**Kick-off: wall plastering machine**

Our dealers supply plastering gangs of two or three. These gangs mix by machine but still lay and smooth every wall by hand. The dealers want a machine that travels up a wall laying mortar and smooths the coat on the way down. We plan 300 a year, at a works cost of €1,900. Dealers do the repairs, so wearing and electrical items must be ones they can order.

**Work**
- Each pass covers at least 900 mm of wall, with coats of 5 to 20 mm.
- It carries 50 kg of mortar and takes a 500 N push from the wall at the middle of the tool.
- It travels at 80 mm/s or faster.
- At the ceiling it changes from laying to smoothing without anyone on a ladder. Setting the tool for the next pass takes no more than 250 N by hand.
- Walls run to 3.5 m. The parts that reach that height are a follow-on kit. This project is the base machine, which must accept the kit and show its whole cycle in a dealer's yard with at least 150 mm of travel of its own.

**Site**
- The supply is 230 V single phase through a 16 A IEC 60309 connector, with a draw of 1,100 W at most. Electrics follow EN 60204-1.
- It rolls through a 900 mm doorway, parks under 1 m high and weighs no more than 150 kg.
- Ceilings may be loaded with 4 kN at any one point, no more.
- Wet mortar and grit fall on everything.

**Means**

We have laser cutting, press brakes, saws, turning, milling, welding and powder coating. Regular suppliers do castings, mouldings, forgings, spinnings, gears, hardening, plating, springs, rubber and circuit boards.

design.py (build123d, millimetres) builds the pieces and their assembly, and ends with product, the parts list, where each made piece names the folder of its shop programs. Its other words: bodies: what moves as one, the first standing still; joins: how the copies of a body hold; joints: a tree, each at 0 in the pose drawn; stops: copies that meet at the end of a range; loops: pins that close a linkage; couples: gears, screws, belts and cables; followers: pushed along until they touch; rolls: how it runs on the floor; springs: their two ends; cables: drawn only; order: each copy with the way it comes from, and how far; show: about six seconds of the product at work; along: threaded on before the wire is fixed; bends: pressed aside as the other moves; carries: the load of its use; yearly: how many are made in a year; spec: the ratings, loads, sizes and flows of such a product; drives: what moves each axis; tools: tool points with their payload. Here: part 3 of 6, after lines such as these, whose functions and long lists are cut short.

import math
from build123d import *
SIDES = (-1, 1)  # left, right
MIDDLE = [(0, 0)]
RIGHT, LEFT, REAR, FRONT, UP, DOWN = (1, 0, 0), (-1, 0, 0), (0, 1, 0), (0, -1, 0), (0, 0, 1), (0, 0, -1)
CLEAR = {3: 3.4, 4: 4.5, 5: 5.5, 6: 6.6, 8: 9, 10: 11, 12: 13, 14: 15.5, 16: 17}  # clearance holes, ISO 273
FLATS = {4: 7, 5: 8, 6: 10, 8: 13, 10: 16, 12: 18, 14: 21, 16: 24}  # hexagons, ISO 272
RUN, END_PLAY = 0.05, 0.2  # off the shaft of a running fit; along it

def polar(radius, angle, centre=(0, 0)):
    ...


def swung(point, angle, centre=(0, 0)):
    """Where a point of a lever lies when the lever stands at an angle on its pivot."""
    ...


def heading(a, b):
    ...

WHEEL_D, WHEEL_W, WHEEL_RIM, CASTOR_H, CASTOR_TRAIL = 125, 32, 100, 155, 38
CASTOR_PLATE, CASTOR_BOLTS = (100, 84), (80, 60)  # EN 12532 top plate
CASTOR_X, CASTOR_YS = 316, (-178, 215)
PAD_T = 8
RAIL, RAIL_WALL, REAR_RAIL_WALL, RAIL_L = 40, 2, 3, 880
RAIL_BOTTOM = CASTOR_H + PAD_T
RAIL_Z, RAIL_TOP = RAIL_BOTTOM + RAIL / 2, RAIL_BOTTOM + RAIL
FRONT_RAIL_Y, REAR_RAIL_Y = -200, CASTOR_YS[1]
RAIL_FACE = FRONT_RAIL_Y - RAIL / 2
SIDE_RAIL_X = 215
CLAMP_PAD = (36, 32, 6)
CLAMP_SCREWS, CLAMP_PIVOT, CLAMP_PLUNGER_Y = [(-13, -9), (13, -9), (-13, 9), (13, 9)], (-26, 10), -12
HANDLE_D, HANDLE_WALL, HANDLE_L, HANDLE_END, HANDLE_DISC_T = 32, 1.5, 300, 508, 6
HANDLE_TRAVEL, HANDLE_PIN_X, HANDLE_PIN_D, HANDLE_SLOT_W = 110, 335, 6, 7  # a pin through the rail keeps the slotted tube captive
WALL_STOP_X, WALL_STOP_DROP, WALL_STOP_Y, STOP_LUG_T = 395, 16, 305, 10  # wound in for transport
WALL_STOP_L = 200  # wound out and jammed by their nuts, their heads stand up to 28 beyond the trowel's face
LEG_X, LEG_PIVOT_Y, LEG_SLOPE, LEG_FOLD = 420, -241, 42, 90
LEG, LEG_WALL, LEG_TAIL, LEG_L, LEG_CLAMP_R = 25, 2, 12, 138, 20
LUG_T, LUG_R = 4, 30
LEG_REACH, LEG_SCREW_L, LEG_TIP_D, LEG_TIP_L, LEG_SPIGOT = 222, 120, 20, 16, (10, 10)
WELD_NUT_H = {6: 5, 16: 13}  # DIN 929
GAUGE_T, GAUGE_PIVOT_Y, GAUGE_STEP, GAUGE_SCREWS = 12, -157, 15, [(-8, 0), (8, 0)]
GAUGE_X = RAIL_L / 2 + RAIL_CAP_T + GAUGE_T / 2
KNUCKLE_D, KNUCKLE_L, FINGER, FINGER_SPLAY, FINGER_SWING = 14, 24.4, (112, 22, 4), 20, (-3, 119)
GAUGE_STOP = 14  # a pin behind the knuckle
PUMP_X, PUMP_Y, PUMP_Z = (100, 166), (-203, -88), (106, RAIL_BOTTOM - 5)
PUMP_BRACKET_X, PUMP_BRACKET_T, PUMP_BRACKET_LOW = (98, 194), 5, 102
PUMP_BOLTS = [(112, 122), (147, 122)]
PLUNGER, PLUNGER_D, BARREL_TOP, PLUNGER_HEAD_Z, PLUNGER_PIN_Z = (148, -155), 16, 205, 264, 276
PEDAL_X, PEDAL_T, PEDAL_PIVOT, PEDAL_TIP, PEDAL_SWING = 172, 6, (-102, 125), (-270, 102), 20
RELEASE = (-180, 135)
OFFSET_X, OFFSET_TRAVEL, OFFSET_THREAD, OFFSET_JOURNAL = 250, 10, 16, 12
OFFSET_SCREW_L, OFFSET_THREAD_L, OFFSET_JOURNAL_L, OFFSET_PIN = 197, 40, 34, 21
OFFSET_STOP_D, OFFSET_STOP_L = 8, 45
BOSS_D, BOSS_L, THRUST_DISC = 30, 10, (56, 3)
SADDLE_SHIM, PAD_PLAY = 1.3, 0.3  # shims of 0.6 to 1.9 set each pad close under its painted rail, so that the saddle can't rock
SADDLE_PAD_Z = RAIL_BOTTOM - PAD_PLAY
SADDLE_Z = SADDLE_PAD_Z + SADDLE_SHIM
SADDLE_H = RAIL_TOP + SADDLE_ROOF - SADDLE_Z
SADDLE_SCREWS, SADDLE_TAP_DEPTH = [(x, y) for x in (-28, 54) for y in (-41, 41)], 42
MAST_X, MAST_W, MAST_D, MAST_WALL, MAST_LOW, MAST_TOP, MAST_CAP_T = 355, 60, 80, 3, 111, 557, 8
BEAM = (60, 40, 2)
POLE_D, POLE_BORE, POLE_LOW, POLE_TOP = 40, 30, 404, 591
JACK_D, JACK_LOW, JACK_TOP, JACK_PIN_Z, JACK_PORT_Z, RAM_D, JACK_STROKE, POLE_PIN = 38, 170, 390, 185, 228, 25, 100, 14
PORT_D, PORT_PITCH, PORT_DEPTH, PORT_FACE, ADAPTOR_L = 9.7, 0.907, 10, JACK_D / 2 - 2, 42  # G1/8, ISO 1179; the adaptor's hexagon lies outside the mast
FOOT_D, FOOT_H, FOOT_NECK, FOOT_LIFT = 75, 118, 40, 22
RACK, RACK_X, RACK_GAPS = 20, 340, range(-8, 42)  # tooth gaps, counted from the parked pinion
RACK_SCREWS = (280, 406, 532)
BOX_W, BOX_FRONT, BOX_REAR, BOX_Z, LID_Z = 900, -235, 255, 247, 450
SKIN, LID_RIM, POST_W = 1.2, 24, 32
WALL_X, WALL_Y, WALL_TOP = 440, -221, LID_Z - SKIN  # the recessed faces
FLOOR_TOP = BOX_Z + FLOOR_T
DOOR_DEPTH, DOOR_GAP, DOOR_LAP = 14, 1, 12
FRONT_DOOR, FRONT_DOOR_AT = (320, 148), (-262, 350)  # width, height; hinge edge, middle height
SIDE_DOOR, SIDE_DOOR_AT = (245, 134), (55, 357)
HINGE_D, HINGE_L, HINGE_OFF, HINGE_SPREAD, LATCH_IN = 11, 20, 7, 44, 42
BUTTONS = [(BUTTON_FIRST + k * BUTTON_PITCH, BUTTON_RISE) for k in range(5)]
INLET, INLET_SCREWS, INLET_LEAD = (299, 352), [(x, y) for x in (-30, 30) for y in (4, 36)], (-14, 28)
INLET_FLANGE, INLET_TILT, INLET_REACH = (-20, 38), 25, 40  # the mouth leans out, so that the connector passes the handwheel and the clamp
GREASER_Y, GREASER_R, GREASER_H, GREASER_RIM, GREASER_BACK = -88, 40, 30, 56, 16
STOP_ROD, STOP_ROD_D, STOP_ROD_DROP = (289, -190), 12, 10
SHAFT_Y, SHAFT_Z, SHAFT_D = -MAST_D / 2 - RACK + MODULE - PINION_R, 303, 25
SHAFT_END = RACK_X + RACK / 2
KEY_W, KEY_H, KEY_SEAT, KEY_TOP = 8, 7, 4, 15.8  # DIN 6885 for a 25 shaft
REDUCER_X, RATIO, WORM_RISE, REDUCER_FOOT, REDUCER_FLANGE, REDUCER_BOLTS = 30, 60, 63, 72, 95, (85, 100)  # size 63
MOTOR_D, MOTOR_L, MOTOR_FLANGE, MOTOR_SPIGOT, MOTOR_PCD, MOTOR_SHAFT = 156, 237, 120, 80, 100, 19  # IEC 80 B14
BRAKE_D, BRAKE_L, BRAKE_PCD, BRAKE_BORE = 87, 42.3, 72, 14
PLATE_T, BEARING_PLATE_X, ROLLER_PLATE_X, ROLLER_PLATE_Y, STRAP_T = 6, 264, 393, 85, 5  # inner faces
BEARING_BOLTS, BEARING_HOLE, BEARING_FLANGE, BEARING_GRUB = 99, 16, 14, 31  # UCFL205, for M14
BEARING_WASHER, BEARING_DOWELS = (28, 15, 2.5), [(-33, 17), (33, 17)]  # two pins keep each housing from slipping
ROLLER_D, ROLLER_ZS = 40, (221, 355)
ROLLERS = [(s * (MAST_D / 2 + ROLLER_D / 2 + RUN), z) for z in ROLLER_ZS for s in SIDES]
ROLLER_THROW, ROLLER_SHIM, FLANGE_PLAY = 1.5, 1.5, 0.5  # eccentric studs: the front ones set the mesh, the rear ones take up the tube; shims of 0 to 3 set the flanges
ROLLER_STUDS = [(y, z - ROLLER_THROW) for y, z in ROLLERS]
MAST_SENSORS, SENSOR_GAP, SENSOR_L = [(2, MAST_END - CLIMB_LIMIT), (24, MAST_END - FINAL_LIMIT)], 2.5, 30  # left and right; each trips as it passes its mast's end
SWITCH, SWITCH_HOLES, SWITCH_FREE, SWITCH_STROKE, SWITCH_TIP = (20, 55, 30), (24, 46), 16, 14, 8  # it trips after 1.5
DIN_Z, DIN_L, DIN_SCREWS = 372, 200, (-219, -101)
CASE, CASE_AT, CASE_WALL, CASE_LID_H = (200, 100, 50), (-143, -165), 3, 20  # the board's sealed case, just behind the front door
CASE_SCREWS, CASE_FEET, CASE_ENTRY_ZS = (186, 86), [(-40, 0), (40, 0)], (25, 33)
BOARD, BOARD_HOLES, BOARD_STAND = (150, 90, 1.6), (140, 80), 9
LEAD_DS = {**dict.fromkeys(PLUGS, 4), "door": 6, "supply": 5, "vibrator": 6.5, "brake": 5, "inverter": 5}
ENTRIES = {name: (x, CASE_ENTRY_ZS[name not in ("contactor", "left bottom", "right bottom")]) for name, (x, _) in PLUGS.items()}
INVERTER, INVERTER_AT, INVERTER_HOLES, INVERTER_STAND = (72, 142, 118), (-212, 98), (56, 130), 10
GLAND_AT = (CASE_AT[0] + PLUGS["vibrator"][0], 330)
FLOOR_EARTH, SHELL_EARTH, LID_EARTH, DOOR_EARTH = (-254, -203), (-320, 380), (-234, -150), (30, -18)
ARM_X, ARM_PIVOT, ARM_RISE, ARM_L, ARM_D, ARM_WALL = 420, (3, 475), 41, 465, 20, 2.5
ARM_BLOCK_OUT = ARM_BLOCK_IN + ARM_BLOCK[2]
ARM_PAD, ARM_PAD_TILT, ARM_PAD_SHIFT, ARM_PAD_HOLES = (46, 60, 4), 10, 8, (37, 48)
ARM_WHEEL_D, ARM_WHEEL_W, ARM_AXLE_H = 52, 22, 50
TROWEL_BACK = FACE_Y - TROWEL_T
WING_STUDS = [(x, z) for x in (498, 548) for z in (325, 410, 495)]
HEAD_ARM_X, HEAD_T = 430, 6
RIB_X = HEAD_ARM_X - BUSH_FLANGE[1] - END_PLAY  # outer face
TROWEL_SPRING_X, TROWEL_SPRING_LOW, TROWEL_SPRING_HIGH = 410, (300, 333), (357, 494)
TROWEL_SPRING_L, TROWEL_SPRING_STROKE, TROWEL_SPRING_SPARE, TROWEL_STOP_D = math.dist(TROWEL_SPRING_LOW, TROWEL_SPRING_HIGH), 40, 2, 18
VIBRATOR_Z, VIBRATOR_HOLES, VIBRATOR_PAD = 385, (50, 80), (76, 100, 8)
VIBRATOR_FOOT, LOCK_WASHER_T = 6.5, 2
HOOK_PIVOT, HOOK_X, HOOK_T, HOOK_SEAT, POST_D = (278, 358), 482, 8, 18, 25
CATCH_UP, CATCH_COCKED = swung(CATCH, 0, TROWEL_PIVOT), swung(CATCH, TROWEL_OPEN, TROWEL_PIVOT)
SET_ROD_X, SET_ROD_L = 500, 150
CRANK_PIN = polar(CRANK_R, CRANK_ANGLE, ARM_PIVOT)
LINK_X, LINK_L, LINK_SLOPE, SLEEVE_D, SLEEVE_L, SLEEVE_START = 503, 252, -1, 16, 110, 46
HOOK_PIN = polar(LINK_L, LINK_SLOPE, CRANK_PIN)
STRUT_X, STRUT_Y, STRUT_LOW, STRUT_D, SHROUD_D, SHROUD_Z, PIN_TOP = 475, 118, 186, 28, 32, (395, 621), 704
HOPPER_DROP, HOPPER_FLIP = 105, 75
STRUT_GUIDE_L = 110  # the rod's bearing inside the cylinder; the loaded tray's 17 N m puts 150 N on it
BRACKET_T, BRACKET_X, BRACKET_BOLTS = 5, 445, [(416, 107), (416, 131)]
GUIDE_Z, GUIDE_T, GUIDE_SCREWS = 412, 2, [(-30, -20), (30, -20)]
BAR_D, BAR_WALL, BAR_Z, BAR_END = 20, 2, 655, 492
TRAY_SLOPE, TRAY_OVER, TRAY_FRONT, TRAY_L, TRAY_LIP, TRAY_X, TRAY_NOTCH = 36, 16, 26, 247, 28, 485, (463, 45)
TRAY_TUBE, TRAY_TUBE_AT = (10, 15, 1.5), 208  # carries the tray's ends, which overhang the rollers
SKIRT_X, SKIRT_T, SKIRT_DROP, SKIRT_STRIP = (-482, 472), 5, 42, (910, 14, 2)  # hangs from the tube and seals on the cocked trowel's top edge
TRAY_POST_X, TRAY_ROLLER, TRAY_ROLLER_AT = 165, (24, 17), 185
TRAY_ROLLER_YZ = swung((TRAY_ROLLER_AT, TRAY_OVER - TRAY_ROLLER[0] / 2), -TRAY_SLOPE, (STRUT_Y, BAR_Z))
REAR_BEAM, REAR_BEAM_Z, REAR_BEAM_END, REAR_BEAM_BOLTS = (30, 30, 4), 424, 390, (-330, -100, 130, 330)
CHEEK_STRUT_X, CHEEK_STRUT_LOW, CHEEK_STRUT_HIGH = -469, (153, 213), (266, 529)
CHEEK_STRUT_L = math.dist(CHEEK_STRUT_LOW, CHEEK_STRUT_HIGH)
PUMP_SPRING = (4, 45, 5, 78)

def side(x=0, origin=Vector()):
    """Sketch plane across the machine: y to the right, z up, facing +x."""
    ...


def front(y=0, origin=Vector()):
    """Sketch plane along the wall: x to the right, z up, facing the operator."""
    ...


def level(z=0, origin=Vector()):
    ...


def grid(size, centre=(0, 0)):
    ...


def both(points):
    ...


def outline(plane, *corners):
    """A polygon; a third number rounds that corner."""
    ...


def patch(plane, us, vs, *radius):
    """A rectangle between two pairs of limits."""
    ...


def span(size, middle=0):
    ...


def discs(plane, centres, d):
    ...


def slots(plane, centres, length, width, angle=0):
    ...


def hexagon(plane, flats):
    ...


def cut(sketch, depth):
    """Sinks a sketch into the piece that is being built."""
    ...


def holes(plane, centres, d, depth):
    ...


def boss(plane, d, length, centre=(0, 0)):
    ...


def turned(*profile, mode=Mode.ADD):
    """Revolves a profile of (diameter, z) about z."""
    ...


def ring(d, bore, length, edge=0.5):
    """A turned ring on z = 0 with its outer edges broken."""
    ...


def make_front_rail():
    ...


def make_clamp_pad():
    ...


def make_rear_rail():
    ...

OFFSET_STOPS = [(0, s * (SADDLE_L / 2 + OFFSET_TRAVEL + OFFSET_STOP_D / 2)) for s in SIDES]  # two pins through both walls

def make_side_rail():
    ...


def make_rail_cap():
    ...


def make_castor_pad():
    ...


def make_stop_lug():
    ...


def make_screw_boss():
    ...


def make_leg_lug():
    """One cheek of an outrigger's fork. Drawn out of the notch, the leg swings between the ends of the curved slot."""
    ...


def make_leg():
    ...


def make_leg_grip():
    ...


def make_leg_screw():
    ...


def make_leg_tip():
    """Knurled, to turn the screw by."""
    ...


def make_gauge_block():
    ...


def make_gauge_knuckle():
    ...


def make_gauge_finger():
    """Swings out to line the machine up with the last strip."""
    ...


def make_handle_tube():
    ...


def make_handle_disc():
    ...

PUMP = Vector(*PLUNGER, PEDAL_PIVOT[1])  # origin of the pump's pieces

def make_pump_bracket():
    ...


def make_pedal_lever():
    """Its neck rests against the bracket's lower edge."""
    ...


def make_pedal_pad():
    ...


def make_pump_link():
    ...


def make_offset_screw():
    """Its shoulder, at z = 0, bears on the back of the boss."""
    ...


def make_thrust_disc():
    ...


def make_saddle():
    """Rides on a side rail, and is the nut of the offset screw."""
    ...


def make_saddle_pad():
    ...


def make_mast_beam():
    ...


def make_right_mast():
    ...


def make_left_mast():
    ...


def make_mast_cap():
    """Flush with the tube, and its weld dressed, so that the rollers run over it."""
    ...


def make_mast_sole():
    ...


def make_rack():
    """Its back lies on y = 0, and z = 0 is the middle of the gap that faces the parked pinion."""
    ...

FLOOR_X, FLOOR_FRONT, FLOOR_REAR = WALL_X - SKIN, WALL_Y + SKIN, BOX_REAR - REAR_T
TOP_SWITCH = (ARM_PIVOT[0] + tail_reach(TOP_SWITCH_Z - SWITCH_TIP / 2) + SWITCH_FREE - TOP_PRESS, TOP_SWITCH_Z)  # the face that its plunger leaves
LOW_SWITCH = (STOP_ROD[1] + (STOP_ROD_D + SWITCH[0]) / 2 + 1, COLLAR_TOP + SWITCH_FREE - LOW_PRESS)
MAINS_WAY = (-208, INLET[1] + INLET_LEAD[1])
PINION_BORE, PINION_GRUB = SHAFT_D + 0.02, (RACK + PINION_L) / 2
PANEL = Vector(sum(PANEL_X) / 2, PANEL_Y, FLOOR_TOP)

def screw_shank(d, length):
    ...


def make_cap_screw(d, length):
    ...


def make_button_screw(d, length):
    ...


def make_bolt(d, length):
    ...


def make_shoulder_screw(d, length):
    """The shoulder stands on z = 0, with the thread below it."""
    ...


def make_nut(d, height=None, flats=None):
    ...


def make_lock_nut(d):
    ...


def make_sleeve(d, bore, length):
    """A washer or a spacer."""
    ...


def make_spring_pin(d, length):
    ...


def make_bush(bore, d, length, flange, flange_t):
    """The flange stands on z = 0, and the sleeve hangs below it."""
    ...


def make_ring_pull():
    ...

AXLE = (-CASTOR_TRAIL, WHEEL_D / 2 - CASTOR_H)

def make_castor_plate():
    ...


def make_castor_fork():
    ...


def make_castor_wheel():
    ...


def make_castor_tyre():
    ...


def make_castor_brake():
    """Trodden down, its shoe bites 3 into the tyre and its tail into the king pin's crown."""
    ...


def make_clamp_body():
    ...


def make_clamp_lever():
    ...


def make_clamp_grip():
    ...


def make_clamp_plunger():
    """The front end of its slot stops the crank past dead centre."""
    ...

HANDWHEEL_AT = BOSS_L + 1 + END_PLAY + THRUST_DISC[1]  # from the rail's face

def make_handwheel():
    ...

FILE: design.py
PUMP_STROKE = (PEDAL_PIVOT[0] - PLUNGER[1]) * math.sin(math.radians(PEDAL_SWING))
PLUNGER_END = 165


def make_pump_body():
    (x0, x1), (y0, y1), (z0, z1) = PUMP_X, PUMP_Y, PUMP_Z
    with BuildPart() as body:
        extrude(patch(side(x0, PUMP), PUMP_Y, PUMP_Z, 7), amount=x1 - x0)
        boss(level(z1, PUMP), 36, BARREL_TOP + 6 - z1, PLUNGER)
        boss(level(BARREL_TOP, PUMP), 46, -4, PLUNGER)  # the spring's seat
        boss(side(x1, PUMP), 20, PEDAL_X - 1 - x1, PEDAL_PIVOT)
        holes(level(BARREL_TOP + 6, PUMP), [PLUNGER], PLUNGER_D + 0.1, BARREL_TOP + 6.1 - PLUNGER_END + PUMP_STROKE)
        holes(side(PEDAL_X - 1, PUMP), [PEDAL_PIVOT], 8, 17)
        holes(front(y0, PUMP), PUMP_BOLTS, 8, 15)
        holes(side(x0 + 15, PUMP), [RELEASE], 10.1, 15)
    return body.part


def make_pump_plunger():
    reach = PEDAL_X + PEDAL_T
    with BuildPart() as plunger:
        boss(level(PLUNGER_END, PUMP), PLUNGER_D, PLUNGER_HEAD_Z - PLUNGER_END, PLUNGER)
        boss(level(PLUNGER_HEAD_Z, PUMP), 46, 4, PLUNGER)
        extrude(patch(side(reach, PUMP), span(18, PLUNGER[1]), span(18, PLUNGER_PIN_Z), 3), amount=-42)
        holes(side(reach, PUMP), [(PLUNGER[1], PLUNGER_PIN_Z)], 6, 14)
    return plunger.part


def make_pump_spring():
    (wire, d, coils, _), length = PUMP_SPRING, PLUNGER_HEAD_Z - BARREL_TOP
    with BuildPart() as spring:
        with BuildLine():
            path = Helix(length / coils, length, (d - wire) / 2)
        sweep(discs(Plane(path @ 0, z_dir=path % 0), MIDDLE, wire), is_frenet=True)
        split(bisect_by=level())  # ground ends
        split(bisect_by=level(length), keep=Keep.BOTTOM)
    return spring.part


def make_pump_release():
    with BuildPart() as lever:
        turned((0, -15), (10, -15), (10, 0.1), (20, 0.1), (20, 22), (10, 24), (10, 56), (0, 56))
        extrude(slots(level(50), [(16, 0)], 50, 16), amount=5)
    return lever.part


JACK_PORT = [(0, JACK_PORT_Z - JACK_LOW)]


def make_jack_barrel():
    length = JACK_TOP - JACK_LOW
    with BuildPart() as barrel:
        ring(JACK_D, 0, length, 1)
        holes(level(length), MIDDLE, RAM_D + 0.1, 20)
        holes(level(length - 20), MIDDLE, RAM_D + 3.1, JACK_STROKE + 20)
        holes(front(-JACK_D / 2), [(0, JACK_PIN_Z - JACK_LOW)], 12, JACK_D)
        holes(side(-PORT_FACE), JACK_PORT, 16, JACK_D)
        holes(side(PORT_DEPTH - PORT_FACE), JACK_PORT, PORT_D, PORT_DEPTH)
    return barrel.part


def make_jack_adaptor():
    """Screwed in through the mast's wall; the hose's swivel nut goes on its outer end."""
    with BuildPart() as adaptor:
        turned((0, 2 - PORT_DEPTH), (PORT_D, 2 - PORT_DEPTH), (PORT_D, 0), (14, 0), (14, ADAPTOR_L), (0, ADAPTOR_L))
        extrude(hexagon(level(ADAPTOR_L - 20), 17), amount=10)
        holes(level(ADAPTOR_L), MIDDLE, 4, ADAPTOR_L + PORT_DEPTH)
    return adaptor.part


def make_jack_ram():
    """The pole's end stands on z = 0."""
    piston = JACK_TOP - POLE_LOW - 20 - JACK_STROKE
    with BuildPart() as ram:
        turned((0, piston - 20), (RAM_D + 3, piston - 20), (RAM_D + 3, piston), (RAM_D, piston), (RAM_D, -8), (36, -8), (36, 0), (POLE_BORE - 0.4, 0), (POLE_BORE - 0.4, 27), (POLE_BORE - 2.4, 28), (0, 28))
        holes(side(POLE_D / 2), [(0, POLE_PIN)], 6, POLE_D)
    return ram.part


def make_foot():
    with BuildPart() as foot:
        turned((0, 0), (FOOT_D, 0), (FOOT_D, 9, 3), (36, 16), (30, 24), (16, 24), (16, FOOT_H - 1.5), (13, FOOT_H), (0, FOOT_H))
        extrude(hexagon(level(FOOT_NECK), FLATS[16]), amount=-12)
    return foot.part


# ======== Bought units of the drive

WORM = (0, WORM_RISE)
MOTOR_BOLTS = [polar(MOTOR_PCD / 2, 45 + 90 * k) for k in range(4)]
BRAKE_SCREWS = [polar(BRAKE_PCD / 2, 90 + 120 * k) for k in range(3)]


def make_reducer_case():
    """About its output shaft; the worm lies along y above it."""
    with BuildPart() as case:
        boss(side(-42), 124, 84)
        fillet(case.edges().filter_by(GeomType.CIRCLE), 6)
        boss(side(-53), 80, 106)
        extrude(patch(level(-REDUCER_FOOT), span(103), span(144), 6), amount=16)
        extrude(patch(level(-REDUCER_FOOT), span(56), span(130), 8), amount=REDUCER_FOOT + WORM_RISE - 3)
        boss(front(REDUCER_FLANGE), 72, REDUCER_FLANGE + REDUCER_FOOT, WORM)
        for y in range(-48, 49, 16):
            extrude(patch(front(y + 1.5), span(78), (WORM_RISE + 2, WORM_RISE + 39), 8), amount=3)  # cooling ribs
        boss(front(REDUCER_FLANGE), MOTOR_FLANGE, 10, WORM)
        boss(front(12 - REDUCER_FOOT), BRAKE_D, 12, WORM)
        holes(side(53), MIDDLE, 40.1, 106)
        holes(side(12.1), MIDDLE, 104, 24.2)
        holes(front(-REDUCER_FOOT), [WORM], 20.1, 12)
        holes(front(12 - REDUCER_FOOT), [WORM], 32.1, REDUCER_FLANGE + REDUCER_FOOT)
        holes(front(REDUCER_FLANGE - 36.1), [WORM], 52.1, 16.2)
        holes(front(REDUCER_FLANGE - 4), [WORM], MOTOR_SPIGOT + RUN, 4)
        holes(front(REDUCER_FLANGE - 10), [swung(at, 0, WORM) for at in MOTOR_BOLTS], CLEAR[6], 10)
        holes(front(-REDUCER_FOOT), [swung(at, 0, WORM) for at in BRAKE_SCREWS], 4, 11)
        holes(level(16 - REDUCER_FOOT), grid(REDUCER_BOLTS), 8, 16)
    return case.part


def make_reducer_wheel():
    with BuildPart() as wheel:
        boss(side(-56), 40, 112)
        boss(side(-12), 100, 24)
        holes(side(56), MIDDLE, PINION_BORE, 112)
        cut(patch(side(56), span(KEY_W), (0, KEY_TOP)), 112)
    return wheel.part


def make_reducer_worm():
    """Along z from the motor's flange: a hollow input, the worm, and a second end for the brake."""
    nose = REDUCER_FLANGE + REDUCER_FOOT
    with BuildPart() as worm:
        turned((0, 4), (32, 4), (32, 20), (52, 20), (52, 36), (32, 36), (32, 58), (24, 58), (24, nose - 30), (32, nose - 30), (32, nose - 12.1), (20, nose - 12.1), (20, nose + 6), (BRAKE_BORE, nose + 6), (BRAKE_BORE, nose + 28), (0, nose + 28))
        extrude(patch(level(nose + 7), (0, 9), span(5)), amount=16)
        holes(level(44), MIDDLE, MOTOR_SHAFT, 44)
        cut(patch(level(44), span(6), (0, 12.3)), 44)
    return worm.part


MOTOR_BOX, MOTOR_COWL = (98, 124, -102), 62  # the terminal box's width, reach and middle


def make_motor_housing():
    width, reach, middle = MOTOR_BOX
    with BuildPart() as housing:
        with BuildSketch(level(-42)):
            Circle(0.44 * MOTOR_D)
            with PolarLocations(0.45 * MOTOR_D, 24, 7.5):
                Rectangle(0.1 * MOTOR_D - 0.2, 3)
        extrude(amount=42 + MOTOR_COWL - MOTOR_L)
        turned((0, 3), (MOTOR_SPIGOT, 3), (MOTOR_SPIGOT, 0), (MOTOR_FLANGE, 0), (MOTOR_FLANGE, -30), (MOTOR_D - 6, -42), (MOTOR_D - 6, -50), (0, -50))
        extrude(patch(front(reach), span(width), span(width, middle), 8), amount=reach - 45)
        holes(level(), MOTOR_BOLTS, 6, 12)
        holes(level(3), MIDDLE, MOTOR_SHAFT + 0.2, MOTOR_L)
        holes(level(-64.9), MIDDLE, 70.6, 90.2)
    return housing.part


def make_motor_cowl():
    with BuildPart() as cowl:
        turned((0, -MOTOR_L), (MOTOR_D, -MOTOR_L, 8), (MOTOR_D, MOTOR_COWL - MOTOR_L), (MOTOR_D - 9, MOTOR_COWL - MOTOR_L), (MOTOR_D - 9, 3 - MOTOR_L), (0, 3 - MOTOR_L))
        cut(slots(level(3 - MOTOR_L), [(0, 11 * k) for k in range(-4, 5)], 90, 6), 3)
    return cowl.part


def make_motor_shaft():
    with BuildPart() as shaft:
        boss(level(40), MOTOR_SHAFT, -MOTOR_L - 22)
        boss(level(-65), 70, -90)  # the rotor
        extrude(patch(level(5), span(6), (0, 12)), amount=30)
        with BuildSketch(level(18 - MOTOR_L)):  # the fan
            Circle(16)
            with PolarLocations(34, 7):
                Rectangle(44, 3)
        extrude(amount=25)
    return shaft.part


def make_brake_body():
    with BuildPart() as body:
        ring(BRAKE_D, 26, BRAKE_L, 1)
        holes(level(13), MIDDLE, BRAKE_D, 7)
        extrude(discs(level(6), BRAKE_SCREWS, 8), amount=7)
        holes(level(BRAKE_L), BRAKE_SCREWS, CLEAR[4], BRAKE_L)
    return body.part


def make_brake_rotor():
    with BuildPart() as rotor:
        turned((BRAKE_BORE, 6), (25, 6), (25, 6.1), (62, 6.1), (62, 12.9), (25, 12.9), (25, 24), (BRAKE_BORE, 24))
        cut(patch(level(24), span(5), (0, 9.3)), 18)
    return rotor.part


def make_bearing_housing():
    ears = [(x, 0) for x in span(BEARING_BOLTS)]
    with BuildPart() as housing:
        extrude(outline(level(), (-91, 0, 15.5), (0, -36.7, 34), (91, 0, 15.5), (0, 36.7, 34)), amount=BEARING_FLANGE)
        turned((0, BEARING_FLANGE), (64, BEARING_FLANGE), (62, 27), (0, 27))
        turned((0, 0), (48, 0), (48, 8), (33.8, 8), (33.8, 12), (40.1, 12), (40.1, 20), (33.8, 20), (33.8, 24), (48, 24), (48, 27), (0, 27), mode=Mode.SUBTRACT)
        holes(level(BEARING_FLANGE), ears, BEARING_HOLE, BEARING_FLANGE)
        holes(level(BEARING_FLANGE), BEARING_DOWELS, 5, BEARING_FLANGE)
    return housing.part


def make_bearing_ring():
    with BuildPart() as inner:
        turned((PINION_BORE, 1.7), (33.7, 1.7), (33.7, 12.05), (40, 12.05), (40, 19.95), (33.7, 19.95), (33.7, 35.8), (PINION_BORE, 35.8))
        holes(front(-17), [(0, BEARING_GRUB)], 6, 17)
    return inner.part


ROLLER_FLANGE = ROLLER_PLATE_X - ROLLER_SHIM - MAST_X - MAST_W / 2 - FLANGE_PLAY  # its inner face, from the shim
ROLLER_SHANK, ROLLER_KEY, ROLLER_SOCKET = 23, 6, 5


def make_roller_stud():
    with BuildPart() as stud:
        turned((0, 0), (24, 0), (24, 1.9), (18, 1.9), (18, 25.1), (24, 25.1), (24, 28), (0, 28))
        boss(level(), 12, -ROLLER_SHANK, (-ROLLER_THROW, 0))
        chamfer(stud.edges().group_by(Axis.Z)[0], 1.2)
        cut(hexagon(level(28), ROLLER_KEY), ROLLER_SOCKET)
        cut(hexagon(Plane((-ROLLER_THROW, 0, -ROLLER_SHANK), z_dir=DOWN), ROLLER_KEY), ROLLER_SOCKET)  # set and held from the nut's side
    return stud.part


def make_roller_ring():
    with BuildPart() as roller:
        turned((18.05, 2), (ROLLER_D + 10, 2), (ROLLER_D + 10, ROLLER_FLANGE), (ROLLER_D, ROLLER_FLANGE), (ROLLER_D, 28, 1), (25, 28), (25, 25), (18.05, 25))
    return roller.part


def make_switch_body():
    """Its plunger leaves the face z = 0; it is screwed down along x."""
    w, length, t = SWITCH
    with BuildPart() as body:
        extrude(patch(side(-t / 2), span(w), (-length, 0), 2), amount=t)
        holes(side(t / 2), [(0, -d) for d in SWITCH_HOLES], CLEAR[4], t)
        holes(level(), MIDDLE, SWITCH_TIP + 0.1, 3)
        holes(level(-3), MIDDLE, 11.1, 3 + SWITCH_STROKE)
    return body.part


def make_switch_plunger():
    with BuildPart() as plunger:
        turned((0, -6), (11, -6), (11, -3), (SWITCH_TIP, -3), (SWITCH_TIP, SWITCH_FREE), (0, SWITCH_FREE))
    return plunger.part


def make_mast_sensor():
    with BuildPart() as sensor:  # IEC 60947-5-2, M12 x 1; its face lies on z = 0
        ring(12, 0, SENSOR_L)
    return sensor.part


def case_tub(height):
    """Open toward +z, with a post in each corner."""
    extrude(patch(level(), span(CASE[0]), span(CASE[1]), 6), amount=height)
    cut(patch(level(height), span(CASE[0] - 2 * CASE_WALL), span(CASE[1] - 2 * CASE_WALL), 3), height - CASE_WALL)
    extrude(discs(level(), grid(CASE_SCREWS), 12), amount=height)


def make_board_case():
    with BuildPart() as case:
        case_tub(CASE[2])
        extrude(discs(level(), grid(BOARD_HOLES), 7), amount=BOARD_STAND)
        extrude(discs(level(), CASE_FEET, 10), amount=BOARD_STAND - 1.5)
        holes(level(CASE[2]), grid(CASE_SCREWS), 4, 10)
        holes(level(BOARD_STAND), grid(BOARD_HOLES), 3, 6)
        holes(level(6.5), CASE_FEET, 4, 6.5)
        for name, entry in ENTRIES.items():  # membranes that close round their cables
            holes(front(CASE[1] / 2 - CASE_WALL), [entry], LEAD_DS[name], CASE_WALL)
    return case.part


def make_case_lid():
    with BuildPart() as lid:
        case_tub(CASE_LID_H)
        holes(level(CASE_LID_H), grid(CASE_SCREWS), CLEAR[4], CASE_LID_H)
    return lid.part


def make_din_rail():
    """EN 60715 TH 35 x 7.5."""
    half = [(13.5, 0), (13.5, 6.5), (17.5, 6.5), (17.5, 7.5), (12.5, 7.5), (12.5, 1)]
    with BuildPart() as rail:
        extrude(outline(side(), *half, *[(-y, z) for y, z in half[::-1]]), amount=DIN_L / 2, both=True)
        holes(level(1), [(x - PANEL.X, 0) for x in DIN_SCREWS], CLEAR[4], 1)
    return rail.part


def make_din_unit(width, height, shoulder, depth, poles):
    """A unit that hooks behind the rail's lips, with a row of terminal screws on each shoulder."""
    half = [(height / 2, 3), (height / 2, shoulder), (22.5, shoulder), (22.5, depth)]
    with BuildPart() as unit:
        extrude(outline(side(), *half, *[(-y, z) for y, z in half[::-1]]), amount=width / 2, both=True)
        cut(outline(side(width / 2), (-16.9, 3), (16.9, 3), (16.9, 6.5), (17.5, 6.5), (17.5, 7.5), (-17.5, 7.5), (-17.5, 6.5), (-16.9, 6.5)), width)
        holes(level(shoulder), [((k + 0.5) * width / poles - width / 2, s * (height / 2 - 9)) for k in range(poles) for s in SIDES], 5, 3)
    return unit.part


def make_inverter():
    w, length, height = INVERTER
    with BuildPart() as case:
        extrude(patch(level(), span(w), span(length), 3), amount=4)
        extrude(patch(level(), span(w), span(length - 24), 3), amount=height)
        for x in range(-24, 25, 12):
            cut(patch(front(-length / 2), span(7, x), (6, 32)), length)  # heat sink
        cut(patch(level(height), span(46), (10, 40), 2), 1)  # display
        holes(level(4), grid(INVERTER_HOLES), CLEAR[4], 4)
    return case.part


def make_earth_tag():
    with BuildPart() as tag:
        extrude(slots(level(), [(6, 0)], 22, 10), amount=1)
        extrude(patch(level(), (10, 20), span(5)), amount=5)
        holes(level(1), MIDDLE, 5.3, 1)
    return tag.part


# ======== Bought units on the covers and the head

INLET_PLANE = Plane((0, *INLET_FLANGE), RIGHT, (0, *polar(1, 180 - INLET_TILT)))


def make_inlet_body():
    """IEC 60309 wall inlet: its back lies on z = 0, and its mouth looks down along -y and outward."""
    def section(plane, w, back, reach):
        return outline(plane, (-w, back), (w, back), (w, reach, 8), (-w, reach, 8))

    with BuildPart() as body:
        extrude(patch(level(), span(72), (-42, 46), 6), amount=8)
        loft([section(front(44), 22, 4, 32), section(INLET_PLANE.offset(-8), 26, -32, 26)])
        boss(front(47), 20, 4, (0, 20))  # the closed top entry
        extrude(section(INLET_PLANE, 29, -36, 28), amount=-10)
        extrude(section(INLET_PLANE, 33, -38, 32), amount=8)
        boss(INLET_PLANE, 50, INLET_REACH)
        holes(INLET_PLANE.offset(INLET_REACH), MIDDLE, 44, 37)
        extrude(discs(INLET_PLANE, [polar(9, a) for a in (30, 150, 270)], 5), amount=INLET_REACH - 4)
        holes(level(8), INLET_SCREWS, CLEAR[4], 8)
        holes(level(3), [INLET_LEAD], 23, 3)  # the way to its terminals
    return body.part


def make_inlet_cap():
    mouth = INLET_PLANE.offset(INLET_REACH)
    with BuildPart() as cap:
        extrude(patch(mouth.offset(4), span(32), (25, 35)), amount=-26)
        fillet(cap.edges().filter_by(Axis.X), 3)
        boss(mouth, 54, 4)
    return cap.part


def hinge_barrel():
    boss(level(), HINGE_D, HINGE_L)
    extrude(patch(level(), (0, HINGE_OFF), span(4)), amount=HINGE_L)  # the rib that is welded


def make_hinge_pin():
    with BuildPart() as half:
        hinge_barrel()
        boss(level(HINGE_L), 6, 12)
    return half.part


def make_hinge_socket():
    with BuildPart() as half:
        hinge_barrel()
        holes(level(13), MIDDLE, 6.1, 13)
    return half.part


TONGUE_Z = -DOOR_DEPTH - DOOR_GAP - SKIN  # the back of the wall, from the door's face


def make_latch_body():
    with BuildPart() as body:
        extrude(patch(level(), span(24), (-45, 37), 3), amount=3)
        boss(level(), 16, TONGUE_Z + 0.1)
        holes(level(3), MIDDLE, 10.1, 30)
    return body.part


def make_latch_handle():
    with BuildPart() as handle:
        extrude(patch(level(3.1), span(17), (-12, 34), 2), amount=4)
        boss(level(3.1), 10, TONGUE_Z - 3.1)
        extrude(patch(level(TONGUE_Z), span(6.5), span(6.5)), amount=-1.9)
        holes(level(TONGUE_Z + 8), MIDDLE, 4, 10)
    return handle.part


def make_latch_button():
    with BuildPart() as button:
        extrude(patch(level(3), span(15), (-31, -16), 2), amount=3)
    return button.part


def make_latch_tongue():
    """The ramps at its tip draw the door onto its gasket."""
    reach = LATCH_IN - 4
    with BuildPart() as tongue:
        extrude(patch(level(TONGUE_Z), (-8, reach), span(16), 5), amount=-2)
        cut(patch(level(TONGUE_Z), span(6.6), span(6.6)), 2)
        for s in SIDES:
            cut(outline(side(reach), (s * 2.5, TONGUE_Z), (s * 9, TONGUE_Z), (s * 9, TONGUE_Z - 1.5)), 14)
    return tongue.part


def make_button_barrel():
    with BuildPart() as barrel:
        turned((0, -18), (22, -18), (22, 0), (29.5, 0), (29.5, 9), (25, 11), (22.6, 11), (22.6, 1), (0, 1))
    return barrel.part


def make_button_cap():
    with BuildPart() as cap:
        turned((0, 1), (8, 1), (8, 5), (22.5, 5), (22.5, 11.5, 1), (0, 11.5))
    return cap.part


def make_stop_head():
    with BuildPart() as head:
        turned((0, 1), (8, 1), (8, 6), (22.5, 6), (22.5, 16), (40, 16, 1), (40, 28, 8), (0, 28))
    return head.part


def make_button_contacts():
    with BuildPart() as block:
        extrude(patch(level(-14), span(30), span(40), 2), amount=-10)
        extrude(patch(level(-24), span(20), span(38)), amount=-23)
        holes(level(-14), MIDDLE, 22, 4)
        holes(level(-44), grid((10, 28)), 6, 3)
    return block.part


def make_arm_fork():
    gap = ARM_WHEEL_W / 2 + END_PLAY
    with BuildPart() as fork:
        extrude(patch(level(), span(ARM_PAD[0]), span(ARM_PAD[1]), 4), amount=2)
        for x in (-gap - 2, gap):
            extrude(outline(side(x), (-24, 2), (24, 2), (7, ARM_AXLE_H + 8, 7), (-7, ARM_AXLE_H + 8, 7)), amount=2)
        extrude(patch(front(-16), span(2 * gap), (2, 24)), amount=2)
        boss(side(-gap - 4), 6, 2 * gap + 8, (0, ARM_AXLE_H))
        holes(level(2), grid(ARM_PAD_HOLES), CLEAR[4], 2)
    return fork.part


def make_arm_wheel():
    w = ARM_WHEEL_W / 2
    with BuildPart() as wheel:
        turned((6.2, -w), (ARM_WHEEL_D, -w, 6), (ARM_WHEEL_D, w, 6), (6.2, w))
    return wheel.part


TROWEL_SPRING_MOUTH = TROWEL_SPRING_STROKE + 20  # from the rod's eye


def make_trowel_spring():
    """The cylinder; it stands on top, so that its oil damps the end of the stroke."""
    mouth, eye = TROWEL_SPRING_MOUTH, TROWEL_SPRING_L
    floor = mouth + 23 + TROWEL_SPRING_STROKE
    with BuildPart() as body:
        turned((8.1, mouth), (19, mouth), (19, eye - 21), (9, eye - 18), (9, eye - 8), (0, eye - 8), (0, floor), (16.1, floor), (16.1, mouth + 15), (8.1, mouth + 15))
        boss(side(-5), 20, 10, (0, eye))
        holes(side(5), [(0, eye)], 12.1, 10)
    return body.part


def make_trowel_spring_rod():
    piston = TROWEL_SPRING_MOUTH + 15 + TROWEL_SPRING_SPARE
    with BuildPart() as rod:
        turned((0, 8), (8, 8), (8, piston), (16, piston), (16, piston + 8), (0, piston + 8))
        boss(side(-5), 20, 10)
        holes(side(5), MIDDLE, 12.1, 10)
    return rod.part


STRUT_L = 260
STRUT_PISTON = STRUT_L - STRUT_GUIDE_L


def make_strut_body():
    with BuildPart() as body:
        turned((0, 0), (22, 0), (22, 12), (STRUT_D, 15), (STRUT_D, STRUT_L), (14.1, STRUT_L), (14.1, STRUT_PISTON), (24.1, STRUT_PISTON), (24.1, STRUT_PISTON - 10 - HOPPER_DROP), (0, STRUT_PISTON - 10 - HOPPER_DROP))
        screw_shank(10, 20)
    return body.part


def make_strut_rod():
    """Piston, rod and protective tube."""
    low, high = (z - STRUT_LOW for z in SHROUD_Z)
    with BuildPart() as rod:
        turned((0, STRUT_PISTON - 10), (24, STRUT_PISTON - 10), (24, STRUT_PISTON), (14, STRUT_PISTON), (14, high - 5), (STRUT_D + 0.4, high - 5), (STRUT_D + 0.4, low), (SHROUD_D, low), (SHROUD_D, high, 2), (10, high), (10, high + 12), (0, high + 12))
    return rod.part


CHEEK_STRUT_BODY, CHEEK_STRUT_STROKE = 190, 100


def make_cheek_strut_body():
    top = CHEEK_STRUT_BODY
    with BuildPart() as body:
        turned((0, 6), (9, 6), (9, 24), (22, 28), (22, top), (10.1, top), (10.1, top - 20), (18.1, top - 20), (18.1, top - 30 - CHEEK_STRUT_STROKE), (0, top - 30 - CHEEK_STRUT_STROKE))
        boss(side(-5), 16, 10)
        holes(side(5), MIDDLE, 8.1, 10)
    return body.part


def make_cheek_strut_rod():
    top, eye = CHEEK_STRUT_BODY, CHEEK_STRUT_L
    with BuildPart() as rod:
        turned((0, top - 32), (18, top - 32), (18, top - 22), (10, top - 22), (10, eye - 32), (22.4, eye - 32), (22.4, top - 58), (25, top - 58), (25, eye - 28), (9, eye - 28), (9, eye - 6), (0, eye - 6))
        boss(side(-5), 16, 10, (0, eye))
        holes(side(5), [(0, eye)], 8.1, 10)
    return rod.part


def make_vibrator():
    with BuildPart() as vibrator:
        boss(side(-75), 62, 150, (0, 35))
        fillet(vibrator.edges().filter_by(GeomType.CIRCLE), 10)
        boss(side(-36), 66, 72, (0, 35))
        extrude(patch(level(), span(70), span(96), 6), amount=VIBRATOR_FOOT)
        extrude(patch(level(), span(60), span(44)), amount=20)
        holes(level(VIBRATOR_FOOT), grid(VIBRATOR_HOLES), CLEAR[6], VIBRATOR_FOOT)
    return vibrator.part


# ======== Where the pieces go

def at(point, z=UP, x=None):
    """A place whose z (a screw's head) looks along z."""
    return Plane(point, x or (REAR if z[0] else RIGHT), z).location


def across(x, yz, z=RIGHT, toward=None):
    return at((x, *yz), z, toward)


def pivoted(x, yz, angle=0):
    return Location((x, *yz), (angle, 0, 0))


def aimed(x, a, b):
    """At a, with its z toward b."""
    return pivoted(x, a, heading(a, b) - 90)


def out(s):
    return s, 0, 0

def on(places, *spots):
    """The same spots on each of several places."""
    return [place * spot for place in places for spot in spots]


def spots(points, z=0, way=UP):
    return [at((*point, z), way) for point in points]


def copies(piece, places):
    return [place * piece for place in places]


CASTOR_SEATS = [(s * CASTOR_X, y, CASTOR_H) for s in SIDES for y in CASTOR_YS]
CASTORS = [at(seat) for seat in CASTOR_SEATS]
LEG_PIVOT = (LEG_PIVOT_Y, RAIL_Z)
LEGS = [pivoted(s * LEG_X, LEG_PIVOT, LEG_SLOPE) for s in SIDES]
LEG_BOLTS, LEG_FORK = [LEG_PIVOT, polar(-LEG_CLAMP_R, LEG_SLOPE, LEG_PIVOT)], LEG / 2 + LUG_T
GAUGE_Z = RAIL_BOTTOM + GAUGE_STEP
GAUGES = [Location((s * GAUGE_X, GAUGE_PIVOT_Y, GAUGE_Z), (0, 0, 90 - s * FINGER_SPLAY)) for s in SIDES]
HANDLES = [at((s * HANDLE_END, REAR_RAIL_Y, RAIL_Z), out(s), UP) for s in SIDES]
CLAMPS = [at((s * CASTOR_X, RAIL_FACE - CLAMP_PAD[2], RAIL_Z)) for s in SIDES]
OFFSETS = [at((s * OFFSET_X, RAIL_FACE, RAIL_Z), FRONT) * Rot(0, 0, turn) for s, turn in zip(SIDES, (60, 0))]
SADDLES = [at((s * SIDE_RAIL_X, 0, SADDLE_Z), UP, out(s)) for s in SIDES]
MASTS = [at((s * MAST_X, 0, 0), UP, out(s)) for s in SIDES]
WALL_STOPS = [Pos(s * WALL_STOP_X, 0, RAIL_BOTTOM - WALL_STOP_DROP) for s in SIDES]
PUMP_PINS = [(PLUNGER[1], z) for z in (PEDAL_PIVOT[1], PLUNGER_PIN_Z)]

SHAFT = (SHAFT_Y, SHAFT_Z)
REDUCER = Pos(REDUCER_X, *SHAFT)
WORM_Z = SHAFT_Z + WORM_RISE
MOTOR = at((REDUCER_X, SHAFT_Y + REDUCER_FLANGE, WORM_Z), FRONT, UP)
BRAKE = at((REDUCER_X, SHAFT_Y - REDUCER_FOOT, WORM_Z), FRONT)
BEARINGS = [across(s * (BEARING_PLATE_X + PLATE_T), SHAFT, out(s), (0, -s, 0)) for s in SIDES]
PINIONS = [across(s * SHAFT_END, SHAFT, out(-s), UP) for s in SIDES]
ROLLER_SEATS = [across(s * (ROLLER_PLATE_X - ROLLER_SHIM), yz, out(-s), UP) for s in SIDES for yz in ROLLERS]
STUD_SEATS = [across(s * ROLLER_PLATE_X, yz, out(-s)) for s in SIDES for yz in ROLLER_STUDS]
BEARING_EARS = [(x, 0) for x in span(BEARING_BOLTS)]
TOP_SWITCH_X, LOW_SWITCH_X = (x + PLATE_T + SWITCH[2] / 2 for x in (ROLLER_PLATE_X + PLATE_T, BEARING_PLATE_X))
SENSOR_X = MAST_X + MAST_W / 2 + SENSOR_GAP
TOP_SWITCHES = [across(s * TOP_SWITCH_X, TOP_SWITCH, FRONT, out(s)) for s in SIDES]
LOW_SWITCHES = [across(s * LOW_SWITCH_X, LOW_SWITCH, DOWN, out(s)) for s in SIDES]
SWITCH_SCREWS = [at((SWITCH[2] / 2, 0, -d), RIGHT) for d in SWITCH_HOLES]
STOP_RODS = spots(both([STOP_ROD]))
CASE_SEAT = Location((*CASE_AT, FLOOR_TOP))
MAINS_Y, MAINS_Z, MAINS_CLIPS = MAINS_WAY[0], 432, (-160, -40, 90, 200)  # the inlet's cores run along the front wall
GLAND = at((GLAND_AT[0], BOX_REAR, GLAND_AT[1]), REAR)
INLET_SEAT = at((INLET[0], WALL_Y, INLET[1]), FRONT)
DOOR_OUT = DOOR_DEPTH + DOOR_GAP
DOOR_SIZES = (FRONT_DOOR, SIDE_DOOR, SIDE_DOOR)
DOORS = [at((FRONT_DOOR_AT[0], WALL_Y - DOOR_OUT, FRONT_DOOR_AT[1]), FRONT), *[across(s * (WALL_X + DOOR_OUT), SIDE_DOOR_AT, out(s), FRONT) for s in SIDES]]
DOOR_WAYS = [(FRONT, RIGHT), (LEFT, FRONT), (RIGHT, FRONT)]  # outward; from the hinges to the latch
DOOR_AXES = [(place * Pos(-HINGE_OFF, 0, HINGE_OFF - DOOR_OUT)).position for place in DOORS]
HINGES = [(axis + Vector(0, 0, z), face, way) for axis, (face, way) in zip(DOOR_AXES, DOOR_WAYS) for z in span(2 * HINGE_SPREAD)]
TONGUES = [place * Pos(size[0] - LATCH_IN, 0, 0) for place, size in zip(DOORS, DOOR_SIZES)]
LATCHES = [at(place.position, face, Vector(UP).cross(Vector(face))) for place, (face, _) in zip(TONGUES, DOOR_WAYS)]
BUTTON_SEATS = on(DOORS[:1], *spots(BUTTONS))
EARTHS = [at((*FLOOR_EARTH, FLOOR_TOP), UP, REAR), at((SHELL_EARTH[0], FLOOR_FRONT, SHELL_EARTH[1]), REAR), at((*LID_EARTH, WALL_TOP), DOWN, REAR),
          at((DOORS[0] * Pos(*DOOR_EARTH, -SKIN)).position, REAR, UP)]  # x: the way that the wire leaves
GREASERS = spots(both([(RACK_X, GREASER_Y)]), LID_Z)

ARMS = [pivoted(s * ARM_X, ARM_PIVOT, -ARM_RISE) for s in SIDES]
ARM_PADS = on(ARMS, pivoted(0, (-ARM_L, 0), ARM_RISE + ARM_PAD_TILT) * Pos(0, ARM_PAD_SHIFT, 0))
ARM_WHEELS = on(ARM_PADS, at((0, 0, ARM_PAD[2] + ARM_AXLE_H), RIGHT))
ARM_SHAFTS = [place * at((s * (ARM_BLOCK_OUT + END_PLAY), 0, 0), out(s), UP) for s, place in zip(SIDES, ARMS)]
LINK = aimed(LINK_X, CRANK_PIN, HOOK_PIN)
SET_ROD = aimed(SET_ROD_X, HOOK_PIVOT, CATCH_UP)
SET_ROD_OUT, SET_ROD_IN = math.dist(HOOK_PIVOT, CATCH_UP), math.dist(HOOK_PIVOT, CATCH_COCKED)
TROWEL_SPRINGS = [aimed(s * TROWEL_SPRING_X, TROWEL_SPRING_LOW, TROWEL_SPRING_HIGH) for s in SIDES]
LOW_SPRING_PINS = [across(s * HEAD_ARM_X, TROWEL_SPRING_LOW, out(-s)) for s in SIDES]
HIGH_SPRING_PINS = [across(s * (RIB_X - HEAD_T), TROWEL_SPRING_HIGH, out(-s)) for s in SIDES]
VIBRATOR = at((0, TROWEL_BACK, VIBRATOR_Z), FRONT)
WING_SEATS = [at((x, TROWEL_BACK, z), FRONT) for x, z in WING_STUDS]

STRUTS = spots(both([(STRUT_X, STRUT_Y)]))
GUIDES = [at((s * WALL_X, STRUT_Y, GUIDE_Z), UP, out(s)) for s in SIDES]
BAR = (STRUT_Y, BAR_Z)
TRAY_TUBE_SEAT = pivoted(0, BAR, -TRAY_SLOPE) * Pos(0, TRAY_TUBE_AT, TRAY_OVER - TRAY_TUBE[1] / 2)
SKIRT = TRAY_TUBE_SEAT * at((0, TRAY_TUBE[0] / 2 + SKIRT_T, 0), FRONT)
GASKETS = [place * Pos(size[0] / 2, 0, -DOOR_OUT) for place, size in zip(DOORS, DOOR_SIZES)]
BEAM_Y, BEAM_TOP = BOX_REAR + REAR_BEAM[1] / 2, REAR_BEAM_Z + REAR_BEAM[0] / 2
TRAY_POSTS = [at((s * TRAY_POST_X, BEAM_Y, 0), UP, out(s)) for s in SIDES]
ROLLER_Z = TRAY_ROLLER_YZ[1]
CHEEK_STRUT = aimed(CHEEK_STRUT_X, CHEEK_STRUT_LOW, CHEEK_STRUT_HIGH)
CHEEK_PINS = [across(-BRACKET_X, CHEEK_STRUT_LOW, LEFT), across(-BAR_END, CHEEK_STRUT_HIGH)]

if __name__ == "__main__":
    assembly = Compound(children=[
        Location((0, FRONT_RAIL_Y, RAIL_Z)) * make_front_rail(),  # Front rail-1
        Location((0, REAR_RAIL_Y, RAIL_Z)) * make_rear_rail(),  # Rear rail-1
        *copies(make_side_rail(), [Pos(s * SIDE_RAIL_X, 0, RAIL_Z) for s in SIDES]),  # Side rail
        *copies(make_rail_cap(), [at((s * RAIL_L / 2, FRONT_RAIL_Y, RAIL_Z), out(s)) for s in SIDES]),  # Rail cap
        *copies(make_castor_pad(), CASTORS),  # Castor pad
        *copies(make_stop_lug(), on(WALL_STOPS, Pos(0, REAR_RAIL_Y, WALL_STOP_DROP))),  # Stop lug
        *copies(make_screw_boss(), OFFSETS),  # Screw boss
        *copies(make_leg_lug(), [pivoted(s * LEG_X + x, LEG_PIVOT) for s in SIDES for x in span(LEG + LUG_T)]),  # Leg lug
        *copies(make_clamp_pad(), CLAMPS),  # Clamp pad
        Location(PUMP) * make_pump_bracket(),  # Pump bracket-1
        *copies(make_castor_plate(), CASTORS),  # Castor plate
        *copies(make_castor_fork(), CASTORS),  # Castor fork
        *copies(make_castor_wheel(), on(CASTORS, across(0, AXLE))),  # Castor wheel
        *copies(make_castor_tyre(), on(CASTORS, across(0, AXLE))),  # Castor tyre
        *copies(make_castor_brake(), CASTORS[1::2]),  # Castor brake
        *copies(make_cap_screw(8, 10), on(CASTORS, *spots(grid(CASTOR_BOLTS), -3, DOWN))),  # Castor screw
        *copies(make_bolt(10, WALL_STOP_L), on(WALL_STOPS, at((0, WALL_STOP_Y, 0), REAR))),  # Wall stop bolt
        *copies(make_nut(10), on(WALL_STOPS, at((0, REAR_RAIL_Y + STOP_LUG_T / 2, 0), REAR))),  # Wall stop nut
        *copies(make_leg(), LEGS),  # Leg
        *copies(make_leg_grip(), LEGS),  # Leg grip
        *copies(make_nut(16, WELD_NUT_H[16]), on(LEGS, at((0, -LEG_L, 0), FRONT, UP))),  # Leg weld nut
        *copies(make_leg_screw(), on(LEGS, at((0, LEG_TIP_L - LEG_REACH, 0), REAR))),  # Leg screw
        *copies(make_leg_tip(), on(LEGS, at((0, -LEG_REACH, 0), REAR))),  # Leg tip
        *copies(make_sleeve(14, 8.2, LEG - 2 * LEG_WALL), [across(s * LEG_X - LEG / 2 + LEG_WALL, yz) for s in SIDES for yz in LEG_BOLTS]),  # Leg spacer
        *copies(make_cap_screw(8, 45), [across(s * (LEG_X + LEG_FORK), yz, out(s)) for s in SIDES for yz in LEG_BOLTS]),  # Leg bolt
        *copies(make_lock_nut(8), [across(s * (LEG_X - LEG_FORK), yz, out(-s)) for s in SIDES for yz in LEG_BOLTS]),  # Leg nut
        *copies(make_gauge_block(), [Pos(s * GAUGE_X, FRONT_RAIL_Y, RAIL_Z) for s in SIDES]),  # Gauge block
        *copies(make_button_screw(6, 20), [at((s * (GAUGE_X + GAUGE_T / 2), FRONT_RAIL_Y + y, RAIL_Z), out(s)) for s in SIDES for y, _ in GAUGE_SCREWS]),  # Gauge screw
        *copies(make_spring_pin(4, 20), spots(both([(GAUGE_X, GAUGE_PIVOT_Y + GAUGE_STOP)]), GAUGE_Z)),  # Gauge stop pin
        *copies(make_gauge_knuckle(), GAUGES),  # Gauge knuckle
        *copies(make_gauge_finger(), on(GAUGES, Pos(KNUCKLE_D / 2, 0, (KNUCKLE_L - FINGER[1]) / 2))),  # Gauge finger
        *copies(make_sleeve(16, 8.4, 0.5), on(GAUGES, Pos(0, 0, KNUCKLE_L))),  # Gauge wave washer
        *copies(make_shoulder_screw(8, 25), GAUGES),  # Gauge pivot screw
        *copies(make_handle_tube(), HANDLES),  # Handle tube
        *copies(make_handle_disc(), HANDLES),  # Handle disc
        *copies(make_ring_pull(), on(HANDLES, Pos(0, 0, HANDLE_DISC_T))),  # Ring pull
        *copies(make_spring_pin(HANDLE_PIN_D, RAIL), [at((s * HANDLE_PIN_X, REAR_RAIL_Y, RAIL_Z), REAR) for s in SIDES]),  # Handle pin
        *copies(make_clamp_body(), CLAMPS),  # Clamp body
        *copies(make_clamp_lever(), CLAMPS),  # Clamp lever
        *copies(make_clamp_grip(), CLAMPS),  # Clamp grip
        *copies(make_clamp_plunger(), CLAMPS),  # Clamp plunger
        *copies(make_cap_screw(4, 8), on(CLAMPS, *[at((x, -3, z), FRONT) for x, z in CLAMP_SCREWS])),  # Clamp screw
        Location(PUMP) * make_pump_body(),  # Pump body-1
        Location(PUMP) * make_pump_plunger(),  # Pump plunger-1
        Location((*PLUNGER, BARREL_TOP)) * make_pump_spring(),  # Pump spring-1
        across(PUMP_X[0], RELEASE, LEFT, (0, -1, 0.6)) * make_pump_release(),  # Pump release-1
        *copies(make_bolt(8, 16), [at((x, PUMP_Y[0] - PUMP_BRACKET_T, z), FRONT) for x, z in PUMP_BOLTS]),  # Pump bolt
        Location(PUMP) * make_pedal_lever(),  # Pedal lever-1
        Location((PEDAL_X + PEDAL_T / 2, *PEDAL_TIP)) * make_pedal_pad(),  # Pedal pad-1
        across(PEDAL_X - 1, PEDAL_PIVOT) * make_shoulder_screw(10, 8),  # Pedal pivot screw-1
        pivoted(PEDAL_X + PEDAL_T + 0.5, PUMP_PINS[0]) * make_pump_link(),  # Pump link-1
        *copies(make_shoulder_screw(8, 6), [across(PEDAL_X + PEDAL_T, yz) for yz in PUMP_PINS]),  # Pump link screw
        *copies(make_offset_screw(), OFFSETS),  # Offset screw
        *copies(make_bush(OFFSET_JOURNAL, OFFSET_JOURNAL + 2, 9, 20, 1), on(OFFSETS, Pos(0, 0, BOSS_L))),  # Offset bush
        *copies(make_thrust_disc(), on(OFFSETS, Pos(0, 0, HANDWHEEL_AT - THRUST_DISC[1]))),  # Thrust disc
        *copies(make_handwheel(), on(OFFSETS, Pos(0, 0, HANDWHEEL_AT))),  # Handwheel
        *copies(make_spring_pin(4, 24), on(OFFSETS, at((0, 0, OFFSET_PIN), RIGHT))),  # Handwheel pin
        *copies(make_spring_pin(OFFSET_STOP_D, OFFSET_STOP_L), [at((s * SIDE_RAIL_X, y, RAIL_BOTTOM + OFFSET_STOP_L / 2)) for s in SIDES for _, y in OFFSET_STOPS]),  # Offset stop pin

        Location((0, 0, SADDLE_PAD_Z - PAD_T - BEAM[1] / 2)) * make_mast_beam(),  # Mast beam-1
        Location((-MAST_X, 0, MAST_LOW)) * make_left_mast(),  # Left mast-1
        Location((MAST_X, 0, MAST_LOW)) * make_right_mast(),  # Right mast-1
        *copies(make_mast_cap(), on(MASTS, Pos(0, 0, MAST_TOP))),  # Mast cap
        *copies(make_mast_sole(), on(MASTS, Pos(0, 0, MAST_LOW - MAST_CAP_T))),  # Mast sole
        *copies(make_nut(16, WELD_NUT_H[16]), on(MASTS, at((0, 0, MAST_LOW - MAST_CAP_T), DOWN))),  # Foot weld nut
        *copies(make_foot(), on(MASTS, Pos(0, 0, FOOT_LIFT))),  # Foot
        *copies(make_saddle_pad(), on(SADDLES, Pos(0, 0, -SADDLE_SHIM))),  # Saddle pad
        *copies(make_sleeve(12, 6.1, SADDLE_SHIM), on(SADDLES, *spots(SADDLE_SCREWS, -SADDLE_SHIM))),  # Saddle shim
        *copies(make_saddle(), SADDLES),  # Saddle
        *copies(make_cap_screw(6, 60), on(SADDLES, *spots(SADDLE_SCREWS, SADDLE_H))),  # Saddle screw
        *copies(make_rack(), [Pos(s * RACK_X, -MAST_D / 2, SHAFT_Z) for s in SIDES]),  # Rack
        *copies(make_cap_screw(6, 12), [at((s * RACK_X, MAST_WALL - MAST_D / 2, z), REAR) for s in SIDES for z in RACK_SCREWS]),  # Rack screw
